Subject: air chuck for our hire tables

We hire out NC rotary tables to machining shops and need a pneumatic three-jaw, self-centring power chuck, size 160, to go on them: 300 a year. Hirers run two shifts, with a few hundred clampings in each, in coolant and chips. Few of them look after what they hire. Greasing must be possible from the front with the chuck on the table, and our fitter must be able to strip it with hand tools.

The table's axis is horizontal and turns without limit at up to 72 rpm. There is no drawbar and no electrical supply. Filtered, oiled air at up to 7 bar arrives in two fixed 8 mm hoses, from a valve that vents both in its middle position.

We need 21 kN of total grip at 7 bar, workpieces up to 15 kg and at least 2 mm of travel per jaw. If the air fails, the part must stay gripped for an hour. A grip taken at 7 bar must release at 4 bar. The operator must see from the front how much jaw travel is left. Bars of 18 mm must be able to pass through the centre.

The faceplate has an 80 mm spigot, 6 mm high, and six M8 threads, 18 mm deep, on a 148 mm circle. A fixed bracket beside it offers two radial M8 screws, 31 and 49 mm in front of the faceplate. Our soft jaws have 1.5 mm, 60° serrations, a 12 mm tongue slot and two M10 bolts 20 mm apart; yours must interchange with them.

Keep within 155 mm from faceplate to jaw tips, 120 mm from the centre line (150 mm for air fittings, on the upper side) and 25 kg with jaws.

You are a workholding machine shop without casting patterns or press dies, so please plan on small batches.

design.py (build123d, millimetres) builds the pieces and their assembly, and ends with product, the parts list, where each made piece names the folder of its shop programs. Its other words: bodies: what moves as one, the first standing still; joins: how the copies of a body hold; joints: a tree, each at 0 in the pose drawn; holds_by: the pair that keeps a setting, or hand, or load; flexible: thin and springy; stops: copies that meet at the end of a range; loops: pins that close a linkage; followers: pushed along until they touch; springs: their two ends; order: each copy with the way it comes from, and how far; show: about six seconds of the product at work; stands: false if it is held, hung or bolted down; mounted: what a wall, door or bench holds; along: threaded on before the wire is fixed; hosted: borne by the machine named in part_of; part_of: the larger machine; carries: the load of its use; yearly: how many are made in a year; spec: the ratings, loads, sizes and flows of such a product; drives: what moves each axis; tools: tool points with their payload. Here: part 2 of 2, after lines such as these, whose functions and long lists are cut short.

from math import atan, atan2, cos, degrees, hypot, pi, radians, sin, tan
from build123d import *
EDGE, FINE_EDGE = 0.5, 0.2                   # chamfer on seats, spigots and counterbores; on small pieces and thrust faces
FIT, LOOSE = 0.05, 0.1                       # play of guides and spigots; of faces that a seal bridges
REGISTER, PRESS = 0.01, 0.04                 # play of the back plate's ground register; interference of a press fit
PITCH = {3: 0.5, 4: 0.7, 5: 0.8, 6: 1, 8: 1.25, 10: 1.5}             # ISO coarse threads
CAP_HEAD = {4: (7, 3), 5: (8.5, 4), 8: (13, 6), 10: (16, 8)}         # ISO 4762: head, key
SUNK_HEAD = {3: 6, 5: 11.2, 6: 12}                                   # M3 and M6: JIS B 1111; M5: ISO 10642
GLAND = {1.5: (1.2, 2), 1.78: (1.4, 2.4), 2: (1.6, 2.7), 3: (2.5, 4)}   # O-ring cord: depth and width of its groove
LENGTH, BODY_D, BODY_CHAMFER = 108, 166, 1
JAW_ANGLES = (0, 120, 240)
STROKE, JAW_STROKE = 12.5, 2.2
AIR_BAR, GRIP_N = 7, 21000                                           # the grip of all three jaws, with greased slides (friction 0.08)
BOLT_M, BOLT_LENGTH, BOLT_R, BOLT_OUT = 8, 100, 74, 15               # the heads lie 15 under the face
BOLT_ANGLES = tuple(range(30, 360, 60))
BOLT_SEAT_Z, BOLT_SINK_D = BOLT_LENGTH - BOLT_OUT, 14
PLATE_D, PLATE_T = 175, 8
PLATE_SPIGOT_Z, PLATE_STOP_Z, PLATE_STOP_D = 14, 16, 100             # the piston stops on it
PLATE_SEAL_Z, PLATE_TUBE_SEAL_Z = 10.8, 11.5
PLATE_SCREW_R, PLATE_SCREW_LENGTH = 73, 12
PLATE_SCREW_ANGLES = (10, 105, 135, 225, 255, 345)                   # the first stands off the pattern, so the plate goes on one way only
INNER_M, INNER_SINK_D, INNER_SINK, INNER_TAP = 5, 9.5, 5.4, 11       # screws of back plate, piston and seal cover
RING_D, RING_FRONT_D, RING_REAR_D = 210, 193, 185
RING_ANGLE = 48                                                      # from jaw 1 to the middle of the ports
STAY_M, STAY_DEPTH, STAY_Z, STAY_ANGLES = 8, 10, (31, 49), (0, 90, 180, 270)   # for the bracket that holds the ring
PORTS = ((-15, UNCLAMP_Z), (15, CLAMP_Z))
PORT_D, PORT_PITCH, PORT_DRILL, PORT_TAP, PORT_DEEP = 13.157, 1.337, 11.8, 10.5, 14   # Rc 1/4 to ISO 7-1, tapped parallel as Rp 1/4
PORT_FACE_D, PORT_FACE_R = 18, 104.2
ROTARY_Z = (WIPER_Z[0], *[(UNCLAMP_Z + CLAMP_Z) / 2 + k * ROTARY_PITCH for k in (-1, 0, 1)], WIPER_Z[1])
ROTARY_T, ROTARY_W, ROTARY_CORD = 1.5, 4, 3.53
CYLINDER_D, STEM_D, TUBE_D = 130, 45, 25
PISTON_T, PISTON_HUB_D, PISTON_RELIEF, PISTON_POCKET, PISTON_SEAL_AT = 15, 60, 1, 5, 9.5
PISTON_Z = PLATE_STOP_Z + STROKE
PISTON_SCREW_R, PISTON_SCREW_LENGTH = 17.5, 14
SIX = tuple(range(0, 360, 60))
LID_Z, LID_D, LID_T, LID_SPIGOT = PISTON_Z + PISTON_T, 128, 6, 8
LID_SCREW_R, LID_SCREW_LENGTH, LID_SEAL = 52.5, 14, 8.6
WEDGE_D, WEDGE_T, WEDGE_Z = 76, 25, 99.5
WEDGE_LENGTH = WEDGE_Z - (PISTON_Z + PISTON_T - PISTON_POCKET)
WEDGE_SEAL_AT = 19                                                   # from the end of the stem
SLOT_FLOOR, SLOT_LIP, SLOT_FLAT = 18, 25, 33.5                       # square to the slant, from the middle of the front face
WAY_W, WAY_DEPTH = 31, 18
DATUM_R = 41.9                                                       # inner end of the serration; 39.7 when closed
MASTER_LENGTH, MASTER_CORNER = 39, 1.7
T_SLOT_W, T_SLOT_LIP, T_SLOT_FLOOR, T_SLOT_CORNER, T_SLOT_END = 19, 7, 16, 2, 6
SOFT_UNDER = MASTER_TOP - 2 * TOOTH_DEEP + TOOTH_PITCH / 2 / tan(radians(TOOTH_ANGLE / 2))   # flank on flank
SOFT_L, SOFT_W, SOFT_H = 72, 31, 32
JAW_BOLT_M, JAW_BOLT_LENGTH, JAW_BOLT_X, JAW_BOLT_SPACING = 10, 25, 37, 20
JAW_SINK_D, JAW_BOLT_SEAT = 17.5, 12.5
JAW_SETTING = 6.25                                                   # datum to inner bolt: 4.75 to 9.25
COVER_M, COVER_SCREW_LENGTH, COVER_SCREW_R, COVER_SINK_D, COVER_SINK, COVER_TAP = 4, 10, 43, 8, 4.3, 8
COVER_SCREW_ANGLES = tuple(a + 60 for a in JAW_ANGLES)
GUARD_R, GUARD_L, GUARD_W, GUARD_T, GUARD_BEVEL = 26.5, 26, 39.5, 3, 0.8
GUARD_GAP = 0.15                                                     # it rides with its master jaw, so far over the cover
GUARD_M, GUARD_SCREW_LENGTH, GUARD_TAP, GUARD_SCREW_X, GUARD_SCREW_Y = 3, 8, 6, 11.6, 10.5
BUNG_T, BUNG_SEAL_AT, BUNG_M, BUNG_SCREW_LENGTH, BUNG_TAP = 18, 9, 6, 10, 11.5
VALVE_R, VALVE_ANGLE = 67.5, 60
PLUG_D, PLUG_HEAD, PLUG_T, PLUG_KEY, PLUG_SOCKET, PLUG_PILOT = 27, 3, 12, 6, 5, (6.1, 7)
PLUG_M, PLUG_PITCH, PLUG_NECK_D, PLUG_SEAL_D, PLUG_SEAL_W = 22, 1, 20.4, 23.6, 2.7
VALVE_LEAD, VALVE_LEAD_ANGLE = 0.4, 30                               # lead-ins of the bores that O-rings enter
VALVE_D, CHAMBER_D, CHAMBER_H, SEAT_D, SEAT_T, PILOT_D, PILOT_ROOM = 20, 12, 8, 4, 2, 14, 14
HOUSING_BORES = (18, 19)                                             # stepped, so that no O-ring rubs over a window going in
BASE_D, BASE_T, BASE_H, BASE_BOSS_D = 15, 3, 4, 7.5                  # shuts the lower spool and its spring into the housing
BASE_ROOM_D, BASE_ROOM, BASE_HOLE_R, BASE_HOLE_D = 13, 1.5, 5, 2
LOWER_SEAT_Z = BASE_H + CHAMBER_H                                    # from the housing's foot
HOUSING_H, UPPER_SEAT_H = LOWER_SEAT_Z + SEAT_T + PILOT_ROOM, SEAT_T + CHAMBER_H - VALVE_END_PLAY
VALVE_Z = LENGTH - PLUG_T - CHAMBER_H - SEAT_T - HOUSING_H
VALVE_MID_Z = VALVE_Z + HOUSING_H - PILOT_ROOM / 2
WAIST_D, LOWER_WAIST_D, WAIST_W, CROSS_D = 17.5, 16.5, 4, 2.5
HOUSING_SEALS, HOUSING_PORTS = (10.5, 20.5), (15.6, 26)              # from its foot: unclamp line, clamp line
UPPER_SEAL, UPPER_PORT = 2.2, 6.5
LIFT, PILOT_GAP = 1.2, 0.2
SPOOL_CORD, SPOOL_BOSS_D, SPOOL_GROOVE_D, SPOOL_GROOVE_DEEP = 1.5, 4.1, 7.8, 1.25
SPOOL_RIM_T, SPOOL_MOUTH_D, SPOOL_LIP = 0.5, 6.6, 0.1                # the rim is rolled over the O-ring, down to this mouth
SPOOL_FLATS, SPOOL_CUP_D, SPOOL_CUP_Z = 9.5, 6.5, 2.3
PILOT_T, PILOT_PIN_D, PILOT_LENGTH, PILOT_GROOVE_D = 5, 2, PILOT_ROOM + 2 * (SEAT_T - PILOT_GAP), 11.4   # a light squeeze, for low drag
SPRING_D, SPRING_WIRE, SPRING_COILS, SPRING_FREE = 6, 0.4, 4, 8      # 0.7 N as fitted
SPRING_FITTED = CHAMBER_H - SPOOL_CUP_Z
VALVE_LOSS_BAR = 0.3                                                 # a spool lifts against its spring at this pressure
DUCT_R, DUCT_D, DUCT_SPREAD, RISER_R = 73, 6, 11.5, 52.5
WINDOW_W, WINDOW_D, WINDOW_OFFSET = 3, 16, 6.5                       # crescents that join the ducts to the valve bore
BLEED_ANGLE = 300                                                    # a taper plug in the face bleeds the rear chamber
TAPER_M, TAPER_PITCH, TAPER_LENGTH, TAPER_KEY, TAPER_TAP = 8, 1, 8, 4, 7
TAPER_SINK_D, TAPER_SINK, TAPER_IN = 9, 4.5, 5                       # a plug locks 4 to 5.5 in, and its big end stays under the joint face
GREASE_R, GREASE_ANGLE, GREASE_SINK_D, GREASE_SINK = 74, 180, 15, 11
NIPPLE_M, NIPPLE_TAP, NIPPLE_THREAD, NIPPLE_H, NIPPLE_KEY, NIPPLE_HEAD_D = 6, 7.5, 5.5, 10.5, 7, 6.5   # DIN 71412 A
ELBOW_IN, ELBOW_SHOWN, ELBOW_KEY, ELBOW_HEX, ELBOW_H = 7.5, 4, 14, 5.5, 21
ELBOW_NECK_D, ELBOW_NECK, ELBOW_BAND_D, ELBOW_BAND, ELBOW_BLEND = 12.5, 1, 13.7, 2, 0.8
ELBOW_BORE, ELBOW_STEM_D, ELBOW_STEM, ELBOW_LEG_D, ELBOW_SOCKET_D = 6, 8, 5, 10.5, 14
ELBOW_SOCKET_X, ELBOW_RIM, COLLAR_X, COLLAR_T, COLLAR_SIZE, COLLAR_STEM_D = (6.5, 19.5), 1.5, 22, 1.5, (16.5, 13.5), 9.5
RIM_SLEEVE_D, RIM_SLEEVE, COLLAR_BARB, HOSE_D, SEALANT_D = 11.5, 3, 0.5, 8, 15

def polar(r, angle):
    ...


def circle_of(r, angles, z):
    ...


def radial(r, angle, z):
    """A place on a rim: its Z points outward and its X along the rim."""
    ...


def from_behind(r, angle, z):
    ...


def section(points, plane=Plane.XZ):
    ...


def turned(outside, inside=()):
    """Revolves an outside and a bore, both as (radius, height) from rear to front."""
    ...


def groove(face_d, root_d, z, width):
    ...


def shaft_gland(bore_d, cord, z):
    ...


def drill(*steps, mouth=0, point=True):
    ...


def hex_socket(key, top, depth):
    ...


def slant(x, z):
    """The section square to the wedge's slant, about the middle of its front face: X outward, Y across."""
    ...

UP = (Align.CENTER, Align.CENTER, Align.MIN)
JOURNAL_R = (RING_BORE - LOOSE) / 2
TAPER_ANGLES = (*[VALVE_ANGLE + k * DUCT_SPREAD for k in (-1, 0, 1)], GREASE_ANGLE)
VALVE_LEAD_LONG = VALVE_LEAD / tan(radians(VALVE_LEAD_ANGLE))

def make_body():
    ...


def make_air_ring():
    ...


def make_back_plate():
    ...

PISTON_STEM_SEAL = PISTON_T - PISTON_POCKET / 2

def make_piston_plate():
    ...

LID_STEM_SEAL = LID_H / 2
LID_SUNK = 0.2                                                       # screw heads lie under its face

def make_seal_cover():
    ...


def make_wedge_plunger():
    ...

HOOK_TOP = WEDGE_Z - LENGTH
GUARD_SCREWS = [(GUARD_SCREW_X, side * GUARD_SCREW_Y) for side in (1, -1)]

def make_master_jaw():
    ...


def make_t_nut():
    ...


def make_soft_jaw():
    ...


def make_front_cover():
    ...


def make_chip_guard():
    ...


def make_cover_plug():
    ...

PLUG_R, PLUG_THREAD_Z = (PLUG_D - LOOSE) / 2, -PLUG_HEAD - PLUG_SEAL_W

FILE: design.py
PLUG_OUTSIDE = [(PLUG_M / 2 - 0.7, -PLUG_T), (PLUG_M / 2, 0.7 - PLUG_T), (PLUG_M / 2, -PLUG_HEAD),
                (PLUG_R, -PLUG_HEAD), (PLUG_R, -EDGE), (PLUG_R - EDGE, 0)]
PLUG_NECK = (PLUG_M, PLUG_NECK_D, -PLUG_HEAD - PLUG_SEAL_W / 2, PLUG_SEAL_W)


def make_seal_plug():
    with BuildPart() as plug:
        turned(PLUG_OUTSIDE)
        groove(*PLUG_NECK)
        drill(PLUG_PILOT, mouth=EDGE)
        hex_socket(PLUG_KEY, 0, PLUG_SOCKET)
    return plug.part


SLEEVE_R, CHAMBER_R = (VALVE_D - FIT) / 2, CHAMBER_D / 2
FOOT_R, LAND_R = ((bore - FIT) / 2 for bore in HOUSING_BORES)
LAND_Z = HOUSING_PORTS[0] + WAIST_W / 2, HOUSING_PORTS[1] - WAIST_W / 2
PILOT_MOUTH_Z = HOUSING_PORTS[1] - WINDOW_W / 2                      # the pilot's O-ring enters below the cross holes
SKIRT_R = FOOT_R - FINE_EDGE                                         # clear of the bore, where the pressed base swells it
HOUSING_OUTSIDE = [(SKIRT_R - FINE_EDGE, 0), (SKIRT_R, FINE_EDGE), (SKIRT_R, BASE_H), (FOOT_R, BASE_H + EDGE),
                   (FOOT_R, LAND_Z[0]), (LAND_R, LAND_Z[0] + EDGE), (LAND_R, LAND_Z[1]), (WAIST_D / 2, LAND_Z[1]), (WAIST_D / 2, HOUSING_H)]
HOUSING_INSIDE = [(BASE_D / 2 + FINE_EDGE, 0), (BASE_D / 2, FINE_EDGE), (BASE_D / 2, BASE_T), (CHAMBER_R + EDGE, BASE_T), (CHAMBER_R, BASE_T + EDGE),
                  (CHAMBER_R, LOWER_SEAT_Z), (SEAT_D / 2, LOWER_SEAT_Z), (SEAT_D / 2, LOWER_SEAT_Z + SEAT_T), (PILOT_D / 2, LOWER_SEAT_Z + SEAT_T),
                  (PILOT_D / 2, PILOT_MOUTH_Z - VALVE_LEAD_LONG), (PILOT_D / 2 + VALVE_LEAD, PILOT_MOUTH_Z), (PILOT_D / 2 + VALVE_LEAD, HOUSING_H)]
HOUSING_GROOVES = [*[shaft_gland(bore, 1.5, z) for bore, z in zip(HOUSING_BORES, HOUSING_SEALS)],
                   (HOUSING_BORES[0], LOWER_WAIST_D, HOUSING_PORTS[0], WAIST_W)]


def cross_holes(heights):
    """Six in a row, so that some meet the spool's flats however it turns."""
    with Locations(*[radial(SLEEVE_R, a, z) for a in SIX for z in heights]):
        drill((CROSS_D, SLEEVE_R - CHAMBER_R + 1))


def make_valve_housing():
    with BuildPart() as housing:
        turned(HOUSING_OUTSIDE, HOUSING_INSIDE)
        for each in HOUSING_GROOVES:
            groove(*each)
        cross_holes(HOUSING_PORTS)
    return housing.part


BASE_R = (BASE_D + PRESS) / 2
BASE_OUTSIDE = [(BASE_R, 0), (BASE_R, BASE_T - EDGE), (BASE_R - EDGE, BASE_T), (BASE_BOSS_D / 2, BASE_T), (BASE_BOSS_D / 2, BASE_H)]


def make_valve_base():
    """Its boss carries the spring and stops the spool; the air goes round it, through six holes, to the duct underneath."""
    with BuildPart() as base:
        turned(BASE_OUTSIDE)
        with Locations(from_behind(0, 0, 0)):
            drill((BASE_ROOM_D, BASE_ROOM), point=False)
        with circle_of(BASE_HOLE_R, SIX, BASE_T):
            Hole(BASE_HOLE_D / 2)
    return base.part


UPPER_OUTSIDE = [(SLEEVE_R - FINE_EDGE, 0), (SLEEVE_R, FINE_EDGE), (SLEEVE_R, UPPER_SEAT_H - EDGE), (SLEEVE_R - EDGE, UPPER_SEAT_H)]
UPPER_INSIDE = [(SEAT_D / 2, 0), (SEAT_D / 2, SEAT_T), (CHAMBER_R, SEAT_T),
                (CHAMBER_R, UPPER_SEAT_H - EDGE), (CHAMBER_R + EDGE, UPPER_SEAT_H)]
UPPER_GROOVES = [shaft_gland(VALVE_D, 1.5, UPPER_SEAL), (VALVE_D, WAIST_D, UPPER_PORT, WAIST_W)]


def make_valve_seat():
    with BuildPart() as seat:
        turned(UPPER_OUTSIDE, UPPER_INSIDE)
        for each in UPPER_GROOVES:
            groove(*each)
        cross_holes([UPPER_PORT])
    return seat.part


SLIDER_R, SPOOL_LENGTH = (CHAMBER_D - LOOSE) / 2, CHAMBER_H - LIFT
SPOOL_RIM_R, SPOOL_SEAL_Z = SPOOL_GROOVE_D / 2 + SPOOL_RIM_T, SPOOL_GROOVE_DEEP - SPOOL_CORD / 2
SPOOL_OUTSIDE = [(SPOOL_RIM_R, SPOOL_GROOVE_DEEP), (SLIDER_R - EDGE, SPOOL_GROOVE_DEEP), (SLIDER_R, SPOOL_GROOVE_DEEP + EDGE),
                 (SLIDER_R, SPOOL_LENGTH - FINE_EDGE), (SLIDER_R - FINE_EDGE, SPOOL_LENGTH)]
ROLLED_RIM = [(SPOOL_GROOVE_D / 2, SPOOL_GROOVE_DEEP), (SPOOL_GROOVE_D / 2, SPOOL_LIP + (SPOOL_GROOVE_D - SPOOL_MOUTH_D) / 2),
              (SPOOL_MOUTH_D / 2, SPOOL_LIP), (SPOOL_MOUTH_D / 2, 0), (SPOOL_GROOVE_D / 2, 0), (SPOOL_RIM_R, SPOOL_RIM_T)]


def make_valve_spool(rim=ROLLED_RIM):
    """z = 0 is its nose. The rolled rim holds the O-ring in a groove whose mouth is 1.25 wide, less than the cord,
    and stops on the flat seat when the O-ring is squeezed by a sixth. The air passes its two flats."""
    with BuildPart() as spool:
        turned([(SPOOL_BOSS_D / 2, 0), (SPOOL_BOSS_D / 2, SPOOL_GROOVE_DEEP), *rim, *SPOOL_OUTSIDE])
        with Locations((0, 0, SPOOL_LENGTH)):
            drill((SPOOL_CUP_D, SPOOL_LENGTH - SPOOL_CUP_Z), mouth=FINE_EDGE, point=False)
        Box(SPOOL_FLATS, CHAMBER_D, 2 * SPOOL_LENGTH, mode=Mode.INTERSECT)
    return spool.part


PILOT_R = (PILOT_D - LOOSE) / 2
PILOT_HALF = [(PILOT_R, PILOT_T / 2 - FINE_EDGE), (PILOT_R - FINE_EDGE, PILOT_T / 2), (PILOT_PIN_D / 2, PILOT_T / 2),
              (PILOT_PIN_D / 2, PILOT_LENGTH / 2 - FINE_EDGE), (PILOT_PIN_D / 2 - FINE_EDGE, PILOT_LENGTH / 2)]
PILOT_OUTSIDE = [(r, -z) for r, z in reversed(PILOT_HALF)] + PILOT_HALF
PILOT_GLAND = (PILOT_D, PILOT_GROOVE_D, 0, GLAND[1.5][1])


def make_valve_pilot():
    with BuildPart() as pilot:
        turned(PILOT_OUTSIDE)
        groove(*PILOT_GLAND)
    return pilot.part


def make_tube(outside_d, inside_d, height):
    with BuildPart() as tube:
        Cylinder(outside_d / 2, height, align=UP)
        Hole(inside_d / 2)
    return tube.part


def make_valve_spring():
    return make_tube(SPRING_D, SPRING_D - 2 * SPRING_WIRE, SPRING_FITTED)


# ================================================================ bought parts
def make_o_ring(bore, cord):
    with BuildPart() as ring:
        Torus((bore + cord) / 2, cord / 2)
    return ring.part


def shank(m, length, top):
    tip = min(0.12 * m, 0.6)
    return [(m / 2 - tip, -length), (m / 2, tip - length), (m / 2, top)]


def make_cap_screw(m, length):
    head, key = CAP_HEAD[m]
    with BuildPart() as screw:
        turned([*shank(m, length, 0), (head / 2, 0), (head / 2, 0.9 * m), (head / 2 - 0.09 * m, m)])
        hex_socket(key, m, 0.55 * m)
    return screw.part


def make_sunk_screw(m, length, key=0):
    """With a hexagon socket of that key, or else a cross recess."""
    head = SUNK_HEAD[m]
    with BuildPart() as screw:
        turned([*shank(m, length, (m - head) / 2), (head / 2, 0)])
        if key:
            hex_socket(key, 0, 0.44 * m)
        else:
            for plane in (Plane.XZ, Plane.YZ):
                wing = section([(-0.55 * m, 0), (-0.15 * m, -0.5 * m), (0.15 * m, -0.5 * m), (0.55 * m, 0)], plane)
                extrude(wing, 0.1 * m, both=True, mode=Mode.SUBTRACT)
    return screw.part


def make_taper_plug():
    with BuildPart() as plug:
        turned(shank(TAPER_M, TAPER_LENGTH, 0))
        hex_socket(TAPER_KEY, 0, TAPER_LENGTH / 2)
    return plug.part


def make_grease_nipple():
    r = NIPPLE_HEAD_D / 2
    with BuildPart() as nipple:
        turned([*shank(NIPPLE_M, NIPPLE_THREAD, 3), (r - 1, 4.5), (r - 1, 6), (r, 7.5), (r, 8.7), (r - 0.9, NIPPLE_H)])
        with BuildSketch():
            RegularPolygon(NIPPLE_KEY / 2, 6, major_radius=False)
        extrude(amount=3)
        # its ball shuts the mouth
        with Locations((0, 0, NIPPLE_H)):
            Hole(1, 0.6)
        with Locations((0, 0, NIPPLE_H - 1.2)):
            Sphere(1.1)
    return nipple.part


ELBOW_HEX_TOP = ELBOW_SHOWN + ELBOW_HEX
ELBOW_ARM = Plane((0, 0, ELBOW_H), x_dir=(0, 1, 0), z_dir=(1, 0, 0))


def make_elbow_stud():
    with BuildPart() as stud:
        with BuildSketch(Plane.XY.offset(ELBOW_SHOWN)):
            RegularPolygon(ELBOW_KEY / 2, 6, major_radius=False)
        extrude(amount=ELBOW_HEX - ELBOW_NECK)
        # the corners of the hexagon are turned off at both ends, and a round neck carries the swivel
        corner, top = ELBOW_KEY / 2 + 1.2, ELBOW_HEX_TOP - ELBOW_NECK
        revolve(section([(0, ELBOW_SHOWN), (ELBOW_KEY / 2 - 0.1, ELBOW_SHOWN), (corner, ELBOW_SHOWN + 0.6), (corner, top - 0.9),
                         (ELBOW_NECK_D / 2, top), (0, top)]), Axis.Z, mode=Mode.INTERSECT)
        turned([*shank(PORT_D, ELBOW_IN, ELBOW_SHOWN), (ELBOW_NECK_D / 2, ELBOW_SHOWN), (ELBOW_NECK_D / 2, ELBOW_HEX_TOP - EDGE),
                (ELBOW_NECK_D / 2 - EDGE, ELBOW_HEX_TOP), (ELBOW_STEM_D / 2, ELBOW_HEX_TOP), (ELBOW_STEM_D / 2, ELBOW_HEX_TOP + ELBOW_STEM)])
        Hole(ELBOW_BORE / 2)
    return stud.part


def make_elbow_body():
    start, end = ELBOW_SOCKET_X
    # the socket has a blended shoulder, and a band at its mouth
    with BuildPart() as socket:
        with BuildSketch(Plane.XZ) as profile:
            Polygon((0, start - 1), (ELBOW_LEG_D / 2, start - 1), (ELBOW_SOCKET_D / 2, start), (ELBOW_SOCKET_D / 2, end - ELBOW_BAND),
                    (ELBOW_BAND_D / 2, end - ELBOW_BAND), (ELBOW_BAND_D / 2, end), (0, end), align=None)
            fillet(profile.vertices().sort_by_distance((ELBOW_SOCKET_D / 2, start))[0], ELBOW_BLEND)
        revolve(axis=Axis.Z)
    with BuildPart() as elbow:
        with Locations((0, 0, ELBOW_HEX_TOP)):
            Cylinder(ELBOW_LEG_D / 2, ELBOW_H - ELBOW_HEX_TOP, align=UP)
        with Locations(ELBOW_ARM):
            Sphere(ELBOW_LEG_D / 2)
            Cylinder(ELBOW_LEG_D / 2, start, align=UP)
            add(socket.part)
            with Locations((0, 0, end)):
                drill((RIM_SLEEVE_D, 2 * RIM_SLEEVE), (HOSE_D, end - start), (ELBOW_BORE, end + 2), point=False)
        with Locations(from_behind(0, 0, ELBOW_HEX_TOP)):
            drill((ELBOW_STEM_D, ELBOW_STEM), (ELBOW_BORE - 1, ELBOW_H - ELBOW_HEX_TOP), point=False)
    return elbow.part


def make_elbow_rim():
    with BuildPart() as rim:
        r = (ELBOW_SOCKET_D - EDGE) / 2
        turned([(RIM_SLEEVE_D / 2, -RIM_SLEEVE), (RIM_SLEEVE_D / 2, 0), (r, 0), (r, ELBOW_RIM)])
        Hole(COLLAR_STEM_D / 2)
    return rim.part


def make_elbow_collar():
    with BuildPart() as collar:
        with BuildSketch():
            Ellipse(COLLAR_SIZE[0] / 2, COLLAR_SIZE[1] / 2)
        extrude(amount=COLLAR_T)
        fillet(collar.edges().group_by(Axis.Z)[-1], EDGE)
        r, catch = COLLAR_STEM_D / 2, ELBOW_SOCKET_X[1] - RIM_SLEEVE - COLLAR_X
        turned([(r - 0.2, catch - 1.5), (r + COLLAR_BARB, catch), (r, catch), (r, 0)])
        with Locations((0, 0, COLLAR_T)):
            CounterSinkHole(HOSE_D / 2, HOSE_D / 2 + EDGE, counter_sink_angle=90)
    return collar.part


# ================================================================ assembly
CHUCK = Pos(0, 0, RING_D / 2) * Rot(90, 0, 0) * Rot(0, 0, 90)        # face toward -Y, jaw 1 upward
RING = CHUCK * Rot(0, 0, RING_ANGLE)
VALVE = CHUCK * Rot(0, 0, VALVE_ANGLE) * Pos(VALVE_R, 0)
WAYS = [CHUCK * Rot(0, 0, a) * Pos(0, 0, LENGTH) for a in JAW_ANGLES]
ELBOWS = [RING * radial(PORT_FACE_R, a, z) for a, z in PORTS]
SPOOLS = [VALVE * from_behind(0, 0, VALVE_Z + LOWER_SEAT_Z), VALVE * Pos(0, 0, VALVE_Z + HOUSING_H + SEAT_T) * Rot(0, 0, 90)]
TAPER_PLUGS = [*[from_behind(DUCT_R, a, PLATE_T + TAPER_SINK + TAPER_IN - TAPER_LENGTH) for a in TAPER_ANGLES],
               Pos(*polar(DUCT_R, BLEED_ANGLE), LENGTH - TAPER_SINK - TAPER_IN + TAPER_LENGTH)]   # the last is the bleed screw
INNER_BOLT_R = DATUM_R + JAW_SETTING
# inch cords to AS568 (260 and 040); the others are metric stock sizes
O_RINGS = {"Rotary O-ring": (164.69, ROTARY_CORD), "Back plate O-ring": (129.5, 2), "Tube O-ring": (24.5, 2), "Piston O-ring": (124.5, 3),
           "Piston hub O-ring": (45, 1.5), "Stem O-ring": (44.5, 3), "Seal cover O-ring": (72.75, 1.78), "Cover plug O-ring": (16.5, 2),
           "Seal plug O-ring": (20, 2), "Housing foot O-ring": (15.5, 1.5), "Housing O-ring": (16.5, 1.5), "Seat O-ring": (17.5, 1.5),
           "Pilot O-ring": (11, 1.5), "Spool O-ring": (4, SPOOL_CORD)}


def at(z):
    return CHUCK * Pos(0, 0, z)


if __name__ == "__main__":
    o_ring = {name: make_o_ring(*size) for name, size in O_RINGS.items()}
    master_jaw, soft_jaw, t_nut, chip_guard = make_master_jaw(), make_soft_jaw(), make_t_nut(), make_chip_guard()
    spool, spring, taper_plug = make_valve_spool(), make_valve_spring(), make_taper_plug()
    rotary_seal = make_tube(2 * (JOURNAL_R + ROTARY_T), 2 * JOURNAL_R, ROTARY_W)
    stud, elbow, collar = make_elbow_stud(), make_elbow_body(), make_elbow_collar()
    sealant, rim = make_tube(SEALANT_D, PORT_D, ELBOW_SHOWN), make_elbow_rim()
    mounting_bolt, jaw_bolt = make_cap_screw(BOLT_M, BOLT_LENGTH), make_cap_screw(JAW_BOLT_M, JAW_BOLT_LENGTH)
    plate_screw, piston_screw = make_cap_screw(INNER_M, PLATE_SCREW_LENGTH), make_cap_screw(INNER_M, PISTON_SCREW_LENGTH)
    cover_screw, lid_screw = make_cap_screw(COVER_M, COVER_SCREW_LENGTH), make_sunk_screw(INNER_M, LID_SCREW_LENGTH, key=3)
    guard_screw = make_sunk_screw(GUARD_M, GUARD_SCREW_LENGTH)
    assembly = Compound(children=[
        RING * make_air_ring(),  # Air ring-1
        *[at(z - ROTARY_W / 2) * rotary_seal for z in ROTARY_Z],  # Rotary seal
        *[at(z) * o_ring["Rotary O-ring"] for z in ROTARY_Z],  # Rotary O-ring
        *[place * stud for place in ELBOWS],  # Elbow stud
        *[place * sealant for place in ELBOWS],  # Elbow sealant
        *[place * elbow for place in ELBOWS],  # Elbow body
        *[place * ELBOW_ARM.offset(ELBOW_SOCKET_X[1]).location * rim for place in ELBOWS],  # Elbow rim
        *[place * ELBOW_ARM.offset(COLLAR_X).location * collar for place in ELBOWS],  # Elbow collar
        CHUCK * make_body(),  # Body-1
        *[CHUCK * place * taper_plug for place in TAPER_PLUGS],  # Taper plug
        CHUCK * Pos(*polar(GREASE_R, GREASE_ANGLE), LENGTH - GREASE_SINK) * make_grease_nipple(),  # Grease nipple-1
        *[CHUCK * Pos(*polar(BOLT_R, a), BOLT_SEAT_Z) * mounting_bolt for a in BOLT_ANGLES],  # Mounting bolt
        CHUCK * make_back_plate(),  # Back plate-1
        at(PLATE_SEAL_Z) * o_ring["Back plate O-ring"],  # Back plate O-ring-1
        at(PLATE_TUBE_SEAL_Z) * o_ring["Tube O-ring"],  # Tube O-ring-1
        *[CHUCK * from_behind(PLATE_SCREW_R, a, INNER_SINK) * plate_screw for a in PLATE_SCREW_ANGLES],  # Back plate screw
        at(LID_Z) * make_seal_cover(),  # Seal cover-1
        at(LID_Z + LID_SEAL) * o_ring["Seal cover O-ring"],  # Seal cover O-ring-1
        at(LID_Z + LID_STEM_SEAL) * o_ring["Stem O-ring"],  # Stem O-ring-1
        *[CHUCK * from_behind(LID_SCREW_R, a, LID_Z + LID_SUNK) * lid_screw for a in BOLT_ANGLES],  # Seal cover screw
        at(WEDGE_Z) * make_wedge_plunger(),  # Wedge plunger-1
        at(WEDGE_Z - WEDGE_LENGTH + WEDGE_SEAL_AT) * o_ring["Tube O-ring"],  # Tube O-ring-2
        at(PISTON_Z) * make_piston_plate(),  # Piston plate-1
        at(PISTON_Z + PISTON_SEAL_AT) * o_ring["Piston O-ring"],  # Piston O-ring-1
        at(PISTON_Z + PISTON_STEM_SEAL) * o_ring["Piston hub O-ring"],  # Piston hub O-ring-1
        *[CHUCK * from_behind(PISTON_SCREW_R, a, PISTON_Z + INNER_SINK) * piston_screw for a in SIX],  # Piston screw
        *[way * Pos(DATUM_R, 0) * master_jaw for way in WAYS],  # Master jaw
        *[way * Pos(INNER_BOLT_R, 0, -T_SLOT_LIP) * t_nut for way in WAYS],  # T-nut
        *[way * Pos(INNER_BOLT_R - JAW_BOLT_X, 0, SOFT_UNDER) * soft_jaw for way in WAYS],  # Soft jaw
        *[way * Pos(INNER_BOLT_R + x, 0, SOFT_UNDER + JAW_BOLT_SEAT) * jaw_bolt for way in WAYS for x in (0, JAW_BOLT_SPACING)],  # Jaw bolt
        at(LENGTH) * make_front_cover(),  # Front cover-1
        *[CHUCK * Pos(*polar(COVER_SCREW_R, a), LENGTH - COVER_SINK) * cover_screw for a in COVER_SCREW_ANGLES],  # Cover screw
        *[way * Pos(GUARD_R, 0, GUARD_GAP) * chip_guard for way in WAYS],  # Chip guard
        *[way * Pos(GUARD_R + x, y, GUARD_GAP + GUARD_T) * guard_screw for way in WAYS for x, y in GUARD_SCREWS],  # Guard screw
        at(LENGTH) * make_cover_plug(),  # Cover plug-1
        at(LENGTH - BUNG_SEAL_AT) * o_ring["Cover plug O-ring"],  # Cover plug O-ring-1

        at(LENGTH) * Rot(0, 0, 45) * make_sunk_screw(BUNG_M, BUNG_SCREW_LENGTH),  # Centre screw-1
        VALVE * Pos(0, 0, VALVE_Z) * make_valve_housing(),  # Valve housing-1
        VALVE * Pos(0, 0, VALVE_Z) * make_valve_base(),  # Valve base-1
        VALVE * Pos(0, 0, VALVE_Z + HOUSING_H) * make_valve_seat(),  # Valve seat-1
        VALVE * Pos(0, 0, VALVE_Z + HOUSING_SEALS[0]) * o_ring["Housing foot O-ring"],  # Housing foot O-ring-1
        VALVE * Pos(0, 0, VALVE_Z + HOUSING_SEALS[1]) * o_ring["Housing O-ring"],  # Housing O-ring-1
        VALVE * Pos(0, 0, VALVE_Z + HOUSING_H + UPPER_SEAL) * o_ring["Seat O-ring"],  # Seat O-ring-1
        VALVE * Pos(0, 0, VALVE_MID_Z) * make_valve_pilot(),  # Valve pilot-1
        VALVE * Pos(0, 0, VALVE_MID_Z) * o_ring["Pilot O-ring"],  # Pilot O-ring-1
        *[place * spool for place in SPOOLS],  # Valve spool
        *[place * Pos(0, 0, SPOOL_SEAL_Z) * o_ring["Spool O-ring"] for place in SPOOLS],  # Spool O-ring
        *[place * Pos(0, 0, SPOOL_CUP_Z) * spring for place in SPOOLS],  # Valve spring
        VALVE * Pos(0, 0, LENGTH) * make_seal_plug(),  # Seal plug-1
        VALVE * Pos(0, 0, LENGTH + PLUG_NECK[2]) * o_ring["Seal plug O-ring"],  # Seal plug O-ring-1
    ])


# ================================================================ product
def spot(place, x=0, y=0, z=0):
    return [round(v, 4) for v in (place * Pos(x, y, z)).position]


def way_of(place, x=0, y=0, z=0):
    return [round(v, 6) for v in (place * Pos(x, y, z)).position - place.position]


def copies(name, *numbers):
    return [f"{name}-{n}" for n in numbers]


def up_to(name, count):
    return copies(name, *range(1, count + 1))


def made(folder, material, finish, **more):
    return {"folder": folder, "material": material, "finish": finish, **more}


def thread(male, d, pitch, start, end):
    return [{"male": male, "d": d, "pitch": pitch, "from": [0, 0, start] if isinstance(start, (int, float)) else list(start),
             "to": [0, 0, end] if isinstance(end, (int, float)) else list(end)}]


def cross_screw(m, length):
    return {"bought": f"countersunk cross-recess screw JIS B 1111 M{m}x{length}", "material": "steel", "finish": "blackened steel",
            "threads": thread(True, m, PITCH[m], (m - SUNK_HEAD[m]) / 2, -length)}


def cap_screw(m, length):
    return {"bought": f"ISO4762 M{m}x{length}", "finish": "blackened steel"}


def put(names, way=None, travel=None, **more):
    step = {"put": [names] if isinstance(names, str) else names, **more}
    return {**step, "from": way, "travel": travel} if way else step


def with_seals(group, piece, *seals):
    """A piece gets its O-rings and inner parts on the bench; each O-ring is sprung into its groove."""
    return {"group": group, "steps": [put(piece), *[put(seal, way, 30) for seal, way in seals]]}


FRONT, REAR = way_of(CHUCK, z=1), way_of(CHUCK, z=-1)
OUT = [way_of(way, x=1) for way in WAYS]
JAWS = (1, 2, 3)
ELBOW = "push-in swivel elbow R 1/4 to 8 mm tube, 10 bar, thread coated with sealant"
ELBOW_PARTS = ("Elbow stud", "Elbow sealant", "Elbow body", "Elbow rim", "Elbow collar")
PISTON_N = round((AIR_BAR - VALVE_LOSS_BAR) / 10 * pi / 4 * (CYLINDER_D ** 2 - STEM_D ** 2), -1)
HOOK_MIDDLE = (SLOT_FLOOR + SLOT_LIP) / 2

# There are no electrics. Air, 7 bar at most, comes from a 4/3 valve outside the chuck that vents both lines at centre:
#   unclamp: rear elbow, rear ring groove, duct, lower spool, rear chamber; the piston goes forward and the jaws open
#   clamp:   front elbow, front ring groove, duct, upper spool, riser, front chamber; the piston draws the wedge back
product = {
    "name": "Pneumatic three-jaw rotary-table chuck, size 160",
    "yearly": 300,
    "part_of": "NC rotary table",
    "stands": False,
    # the table carries and turns the chuck by its back plate; the ring rides on the chuck, and a bracket only keeps it from turning
    "mounted": ["Air ring-1"],
    "pieces": {
        "Body": made("body", "alloy steel 42CrMo4", "#c9cdd1 ground steel"),
        "Air ring": made("air_ring", "steel C45", "#77756a phosphated steel"),
        "Back plate": made("back_plate", "steel C45", "steel"),
        "Piston plate": made("piston_plate", "steel C45", "steel"),
        "Seal cover": made("seal_cover", "steel C45", "steel"),
        "Wedge plunger": made("wedge_plunger", "case-hardening steel 16MnCr5", "#c9cdd1 ground steel"),
        "Master jaw": made("master_jaw", "case-hardening steel 16MnCr5", "#c9cdd1 ground steel"),
        "T-nut": made("t_nut", "alloy steel 42CrMo4", "blackened steel"),
        "Soft jaw": made("soft_jaw", "steel C45", "#dfe0e3 bright steel"),
        "Front cover": made("front_cover", "steel C45", "nickel"),
        "Chip guard": made("chip_guard", "steel DC01", "nickel"),
        "Cover plug": made("cover_plug", "free-cutting steel 11SMnPb30", "nickel"),
        "Seal plug": made("seal_plug", "free-cutting steel 11SMnPb30", "nickel", threads=thread(True, PLUG_M, PLUG_PITCH, PLUG_THREAD_Z, -PLUG_T)),
        "Valve housing": made("valve_housing", "brass C360", "brass"),
        "Valve base": made("valve_base", "brass C360", "brass"),
        "Valve seat": made("valve_seat", "brass C360", "brass"),
        "Valve spool": made("valve_spool", "stainless steel 304", "stainless steel", set=True),
        "Valve pilot": made("valve_pilot", "stainless steel 303", "stainless steel"),
        "Valve spring": made("valve_spring", "stainless steel 304", "stainless steel"),
        # socket screws are of class 10.9 or better; those of back plate, piston, seal cover and front cover are fitted with thread locker
        "Mounting bolt": {**cap_screw(BOLT_M, BOLT_LENGTH), "hosted": True},
        "Jaw bolt": cap_screw(JAW_BOLT_M, JAW_BOLT_LENGTH),
        "Back plate screw": cap_screw(INNER_M, PLATE_SCREW_LENGTH),
        "Piston screw": cap_screw(INNER_M, PISTON_SCREW_LENGTH),
        "Cover screw": cap_screw(COVER_M, COVER_SCREW_LENGTH),
        "Seal cover screw": {"bought": f"ISO10642 M{INNER_M}x{LID_SCREW_LENGTH}", "finish": "blackened steel"},
        "Guard screw": cross_screw(GUARD_M, GUARD_SCREW_LENGTH),
        "Centre screw": cross_screw(BUNG_M, BUNG_SCREW_LENGTH),
        "Taper plug": {"bought": "taper plug DIN 906 M8x1, thread coated with sealant", "material": "steel", "finish": "blackened steel",
                       "threads": thread(True, TAPER_M, TAPER_PITCH, 0, -TAPER_LENGTH)},
        "Grease nipple": {"bought": "grease nipple DIN 71412 A M6x1", "material": "steel", "finish": "zinc steel", "grams": 3,
                          "threads": thread(True, NIPPLE_M, PITCH[NIPPLE_M], 0, -NIPPLE_THREAD)},
        "Rotary seal": {"bought": "rotary shaft seal ring 162 x 165 x 4, carbon-filled PTFE, 10 bar", "material": "PTFE",
                        "finish": "dark grey plastic", "flexible": True, "grams": 7},
        **{name: {"bought": f"ORING {bore}x{cord}", "material": "rubber NBR"} for name, (bore, cord) in O_RINGS.items()},
        "Elbow stud": {"bought": ELBOW, "material": "brass", "finish": "brass", "grams": 15,
                       "threads": thread(True, PORT_D, PORT_PITCH, ELBOW_SHOWN, -ELBOW_IN)},
        "Elbow sealant": {"bought": ELBOW, "material": "PTFE", "finish": "white plastic", "grams": 0.3},
        "Elbow body": {"bought": ELBOW, "material": "PBT-GF30", "finish": "black plastic", "grams": 3.5},
        "Elbow rim": {"bought": ELBOW, "material": "brass", "finish": "nickel", "grams": 1},
        "Elbow collar": {"bought": ELBOW, "material": "acetal (POM)", "finish": "#5aa5f0 plastic", "grams": 0.6},
    },
    "bodies": {
        "ring": ["Air ring-1", *up_to("Rotary seal", 5), *up_to("Rotary O-ring", 5), *[c for part in ELBOW_PARTS for c in up_to(part, 2)]],
        "chuck": ["Body-1", *up_to("Taper plug", 5), "Grease nipple-1", *up_to("Mounting bolt", 6),
                  "Back plate-1", "Back plate O-ring-1", "Tube O-ring-1", *up_to("Back plate screw", 6),
                  "Seal cover-1", "Seal cover O-ring-1", "Stem O-ring-1", *up_to("Seal cover screw", 6),
                  "Front cover-1", *up_to("Cover screw", 3),
                  "Cover plug-1", "Cover plug O-ring-1", "Centre screw-1", "Valve housing-1", "Valve base-1", "Valve seat-1",
                  "Housing foot O-ring-1", "Housing O-ring-1", "Seat O-ring-1", *up_to("Valve spring", 2), "Seal plug-1", "Seal plug O-ring-1"],
        "piston": ["Wedge plunger-1", "Tube O-ring-2", "Piston plate-1", "Piston O-ring-1", "Piston hub O-ring-1", *up_to("Piston screw", 6)],
        **{f"jaw {n}": [f"Master jaw-{n}", f"T-nut-{n}", f"Soft jaw-{n}", *copies("Jaw bolt", 2 * n - 1, 2 * n),
                        f"Chip guard-{n}", *copies("Guard screw", 2 * n - 1, 2 * n)] for n in JAWS},
        "pilot": ["Valve pilot-1", "Pilot O-ring-1"],
        "unclamp spool": ["Valve spool-1", "Spool O-ring-1"],
        "clamp spool": ["Valve spool-2", "Spool O-ring-2"],
    },
    "joins": [["Cover plug O-ring-1", each, "press"] for each in ("Cover plug-1", "Front cover-1")]
    + [["Valve base-1", "Valve housing-1", "press"]]
    + [[f"Elbow rim-{n}", f"Elbow body-{n}", "press"] for n in (1, 2)]
    + [[f"Elbow collar-{n}", f"Elbow rim-{n}", "snap"] for n in (1, 2)],
    "joints": [
        # the table turns this axis, at 72 rpm at most; the chuck has no drive for it
        {"name": "index", "type": "hinge", "on": "ring", "moves": "chuck", "at": spot(at(ROTARY_Z[2])), "axis": FRONT},
        {"name": "clamp", "type": "slide", "on": "chuck", "moves": "piston", "at": spot(at(LID_Z)), "axis": REAR, "range": [0, STROKE]},
        *[{"name": f"jaw {n}", "type": "slide", "on": "chuck", "moves": f"jaw {n}", "at": spot(way, DATUM_R + MASTER_LENGTH / 2, 0, -WAY_DEPTH),
           "axis": way_of(way, x=-1), "range": [0, JAW_STROKE]} for n, way in zip(JAWS, WAYS)],
        {"name": "pilot", "type": "slide", "on": "chuck", "moves": "pilot", "at": spot(VALVE, z=VALVE_MID_Z), "axis": FRONT,
         "range": [-LIFT - PILOT_GAP, LIFT + PILOT_GAP], "holds_by": "load"},
        *[{"name": name, "type": "slide", "on": "chuck", "moves": name, "at": spot(place, z=(SPOOL_GROOVE_DEEP + SPOOL_LENGTH) / 2),
           "axis": way_of(place, z=1), "range": [0, LIFT]} for name, place in zip(("unclamp spool", "clamp spool"), SPOOLS)],
    ],
    # the cylinder's pull when clamping, before seal friction; it pushes a tenth more when unclamping; the speed is an estimate
    # its brake is the lock valve, which traps the air
    "drives": [{"joint": "clamp", "by": ["Body-1", "Piston plate-1"], "rated": PISTON_N, "peak": PISTON_N, "speed": 25, "brake": True}],
    "tools": [{"on": "Soft jaw-1", "at": spot(WAYS[0], INNER_BOLT_R - JAW_BOLT_X, 0, SOFT_UNDER + SOFT_H / 2), "payload_kg": 15}],
    "stops": [
        {"joint": "clamp", "at": 0, "between": ["Piston plate-1", "Seal cover-1"]},
        {"joint": "clamp", "at": STROKE, "between": ["Piston plate-1", "Back plate-1"]},
    ],
    # each hook runs in its slanted slot
    "loops": [{"type": "slot", "between": ["piston", f"jaw {n}"], "at": spot(way * slant(0, HOOK_TOP).location, HOOK_MIDDLE, 0, -WEDGE_T / 2),
               "axis": way_of(way, y=1), "along": way_of(way * slant(0, HOOK_TOP).location, z=1)} for n, way in zip(JAWS, WAYS)],
    "followers": [{"joint": name, "between": [f"Valve spool-{n}", "Valve pilot-1"], "toward": -1}
                  for n, name in ((1, "unclamp spool"), (2, "clamp spool"))],
    "springs": [{"copy": f"Valve spring-{n}", "from": [name, spot(place, z=SPOOL_CUP_Z)], "to": ["chuck", spot(place, z=CHAMBER_H)]}
                for n, name, place in zip((1, 2), ("unclamp spool", "clamp spool"), SPOOLS)],
    "order": [
        put("Body-1"),
        put(up_to("Taper plug", 4), REAR, 15),
        put("Taper plug-5", FRONT, 15),
        with_seals("wedge", "Wedge plunger-1", ("Tube O-ring-2", REAR)),
        put("@wedge", REAR, 100),
        # the wedge is held back while the master jaws slide in, and then comes forward over their hooks
        *[put(f"Master jaw-{n}", out, 75, aside={c: way_of(CHUCK, z=-WEDGE_T - 2) for c in ("Wedge plunger-1", "Tube O-ring-2")}) for n, out in zip(JAWS, OUT)],
        with_seals("seal cover", "Seal cover-1", ("Seal cover O-ring-1", FRONT), ("Stem O-ring-1", FRONT)),
        put("@seal cover", REAR, 60),
        put(up_to("Seal cover screw", 6), REAR, 60),
        with_seals("piston", "Piston plate-1", ("Piston O-ring-1", FRONT), ("Piston hub O-ring-1", FRONT)),
        put("@piston", REAR, 45),
        put(up_to("Piston screw", 6), REAR, 45),
        {"group": "ring", "steps": [put("Air ring-1"), *[put(f"{part}-{n}", FRONT, 65) for n in (1, 2, 3, 4, 5) for part in ("Rotary O-ring", "Rotary seal")]]},
        put("@ring", REAR, 65),
        with_seals("back plate", "Back plate-1", ("Back plate O-ring-1", FRONT), ("Tube O-ring-1", FRONT)),
        put("@back plate", REAR, 20),
        put(up_to("Back plate screw", 6), REAR, 25),
        # each spool's rim is rolled over its O-ring on the bench
        with_seals("unclamp spool", "Valve spool-1", ("Spool O-ring-1", FRONT)),
        with_seals("clamp spool", "Valve spool-2", ("Spool O-ring-2", REAR)),
        with_seals("pilot", "Valve pilot-1", ("Pilot O-ring-1", FRONT)),
        with_seals("cartridge", "Valve housing-1", ("Housing foot O-ring-1", REAR), ("Housing O-ring-1", FRONT),
                   ("@unclamp spool", REAR), ("Valve spring-1", REAR), ("Valve base-1", REAR), ("@pilot", FRONT)),
        with_seals("seat", "Valve seat-1", ("Seat O-ring-1", REAR)),
        with_seals("seal plug", "Seal plug-1", ("Seal plug O-ring-1", REAR)),
        *[put(each, FRONT, 55) for each in ("@cartridge", "@seat", "@clamp spool", "Valve spring-2", "@seal plug")],
        put("Front cover-1", FRONT, 110),
        put(up_to("Cover screw", 3), FRONT, 25),
        put(up_to("Chip guard", 3), FRONT, 15),
        put(up_to("Guard screw", 6), FRONT, 15),
        with_seals("cover plug", "Cover plug-1", ("Cover plug O-ring-1", REAR)),
        put("@cover plug", FRONT, 30),
        put("Centre screw-1", FRONT, 20),
        put("Grease nipple-1", FRONT, 25),
        put(up_to("Mounting bolt", 6), FRONT, 125),
        *[put(f"T-nut-{n}", out, 50) for n, out in zip(JAWS, OUT)],
        put(up_to("Soft jaw", 3), FRONT, 20),
        put(up_to("Jaw bolt", 6), FRONT, 50),
        *[put([f"{part}-{n}" for part in ELBOW_PARTS], way_of(place, z=1), 20) for n, place in zip((1, 2), ELBOWS)],
    ],
    "show": [
        {"move": {"pilot": -LIFT - PILOT_GAP}, "seconds": 0.2},
        {"move": {"clamp": STROKE}, "seconds": 1},
        *[{"move": {"index": angle}, "seconds": 1.2} for angle in (120, 240, 360)],
        {"move": {"pilot": LIFT + PILOT_GAP}, "seconds": 0.3},
        {"move": {"clamp": 0}, "seconds": 1},
    ],
    "carries": [{"on": [f"Soft jaw-{n}"], "newtons": GRIP_N / len(JAWS), "way": out} for n, out in zip(JAWS, OUT)],
    "spec": {
        "grams": 22000,
        "mates": [["Back plate-1", f"PCD {2 * BOLT_R}"], ["Air ring-1", f"M{STAY_M}"]],
        "work": [{"drive": "clamp", "by": "fluid", "out": "jaw 1", "travel": JAW_STROKE, "newtons": GRIP_N, "rated": PISTON_N}],
        "loads": [{"in": "Body-1", "bar": AIR_BAR}],
        "flows": [{"of": "air", "bar": AIR_BAR, "in": spot(place, COLLAR_X - 1, 0, ELBOW_H), "out": spot(CHUCK, *polar(RISER_R, VALVE_ANGLE + 180), z),
                   "open": {"pilot": way * (LIFT + PILOT_GAP), name: LIFT}, "shut": {"pilot": 0, name: 0}, "bore": 2}
                  for place, z, way, name in zip(ELBOWS, (PLATE_STOP_Z + 1, LID_Z + 2), (-1, 1), ("unclamp spool", "clamp spool"))],
    },
}
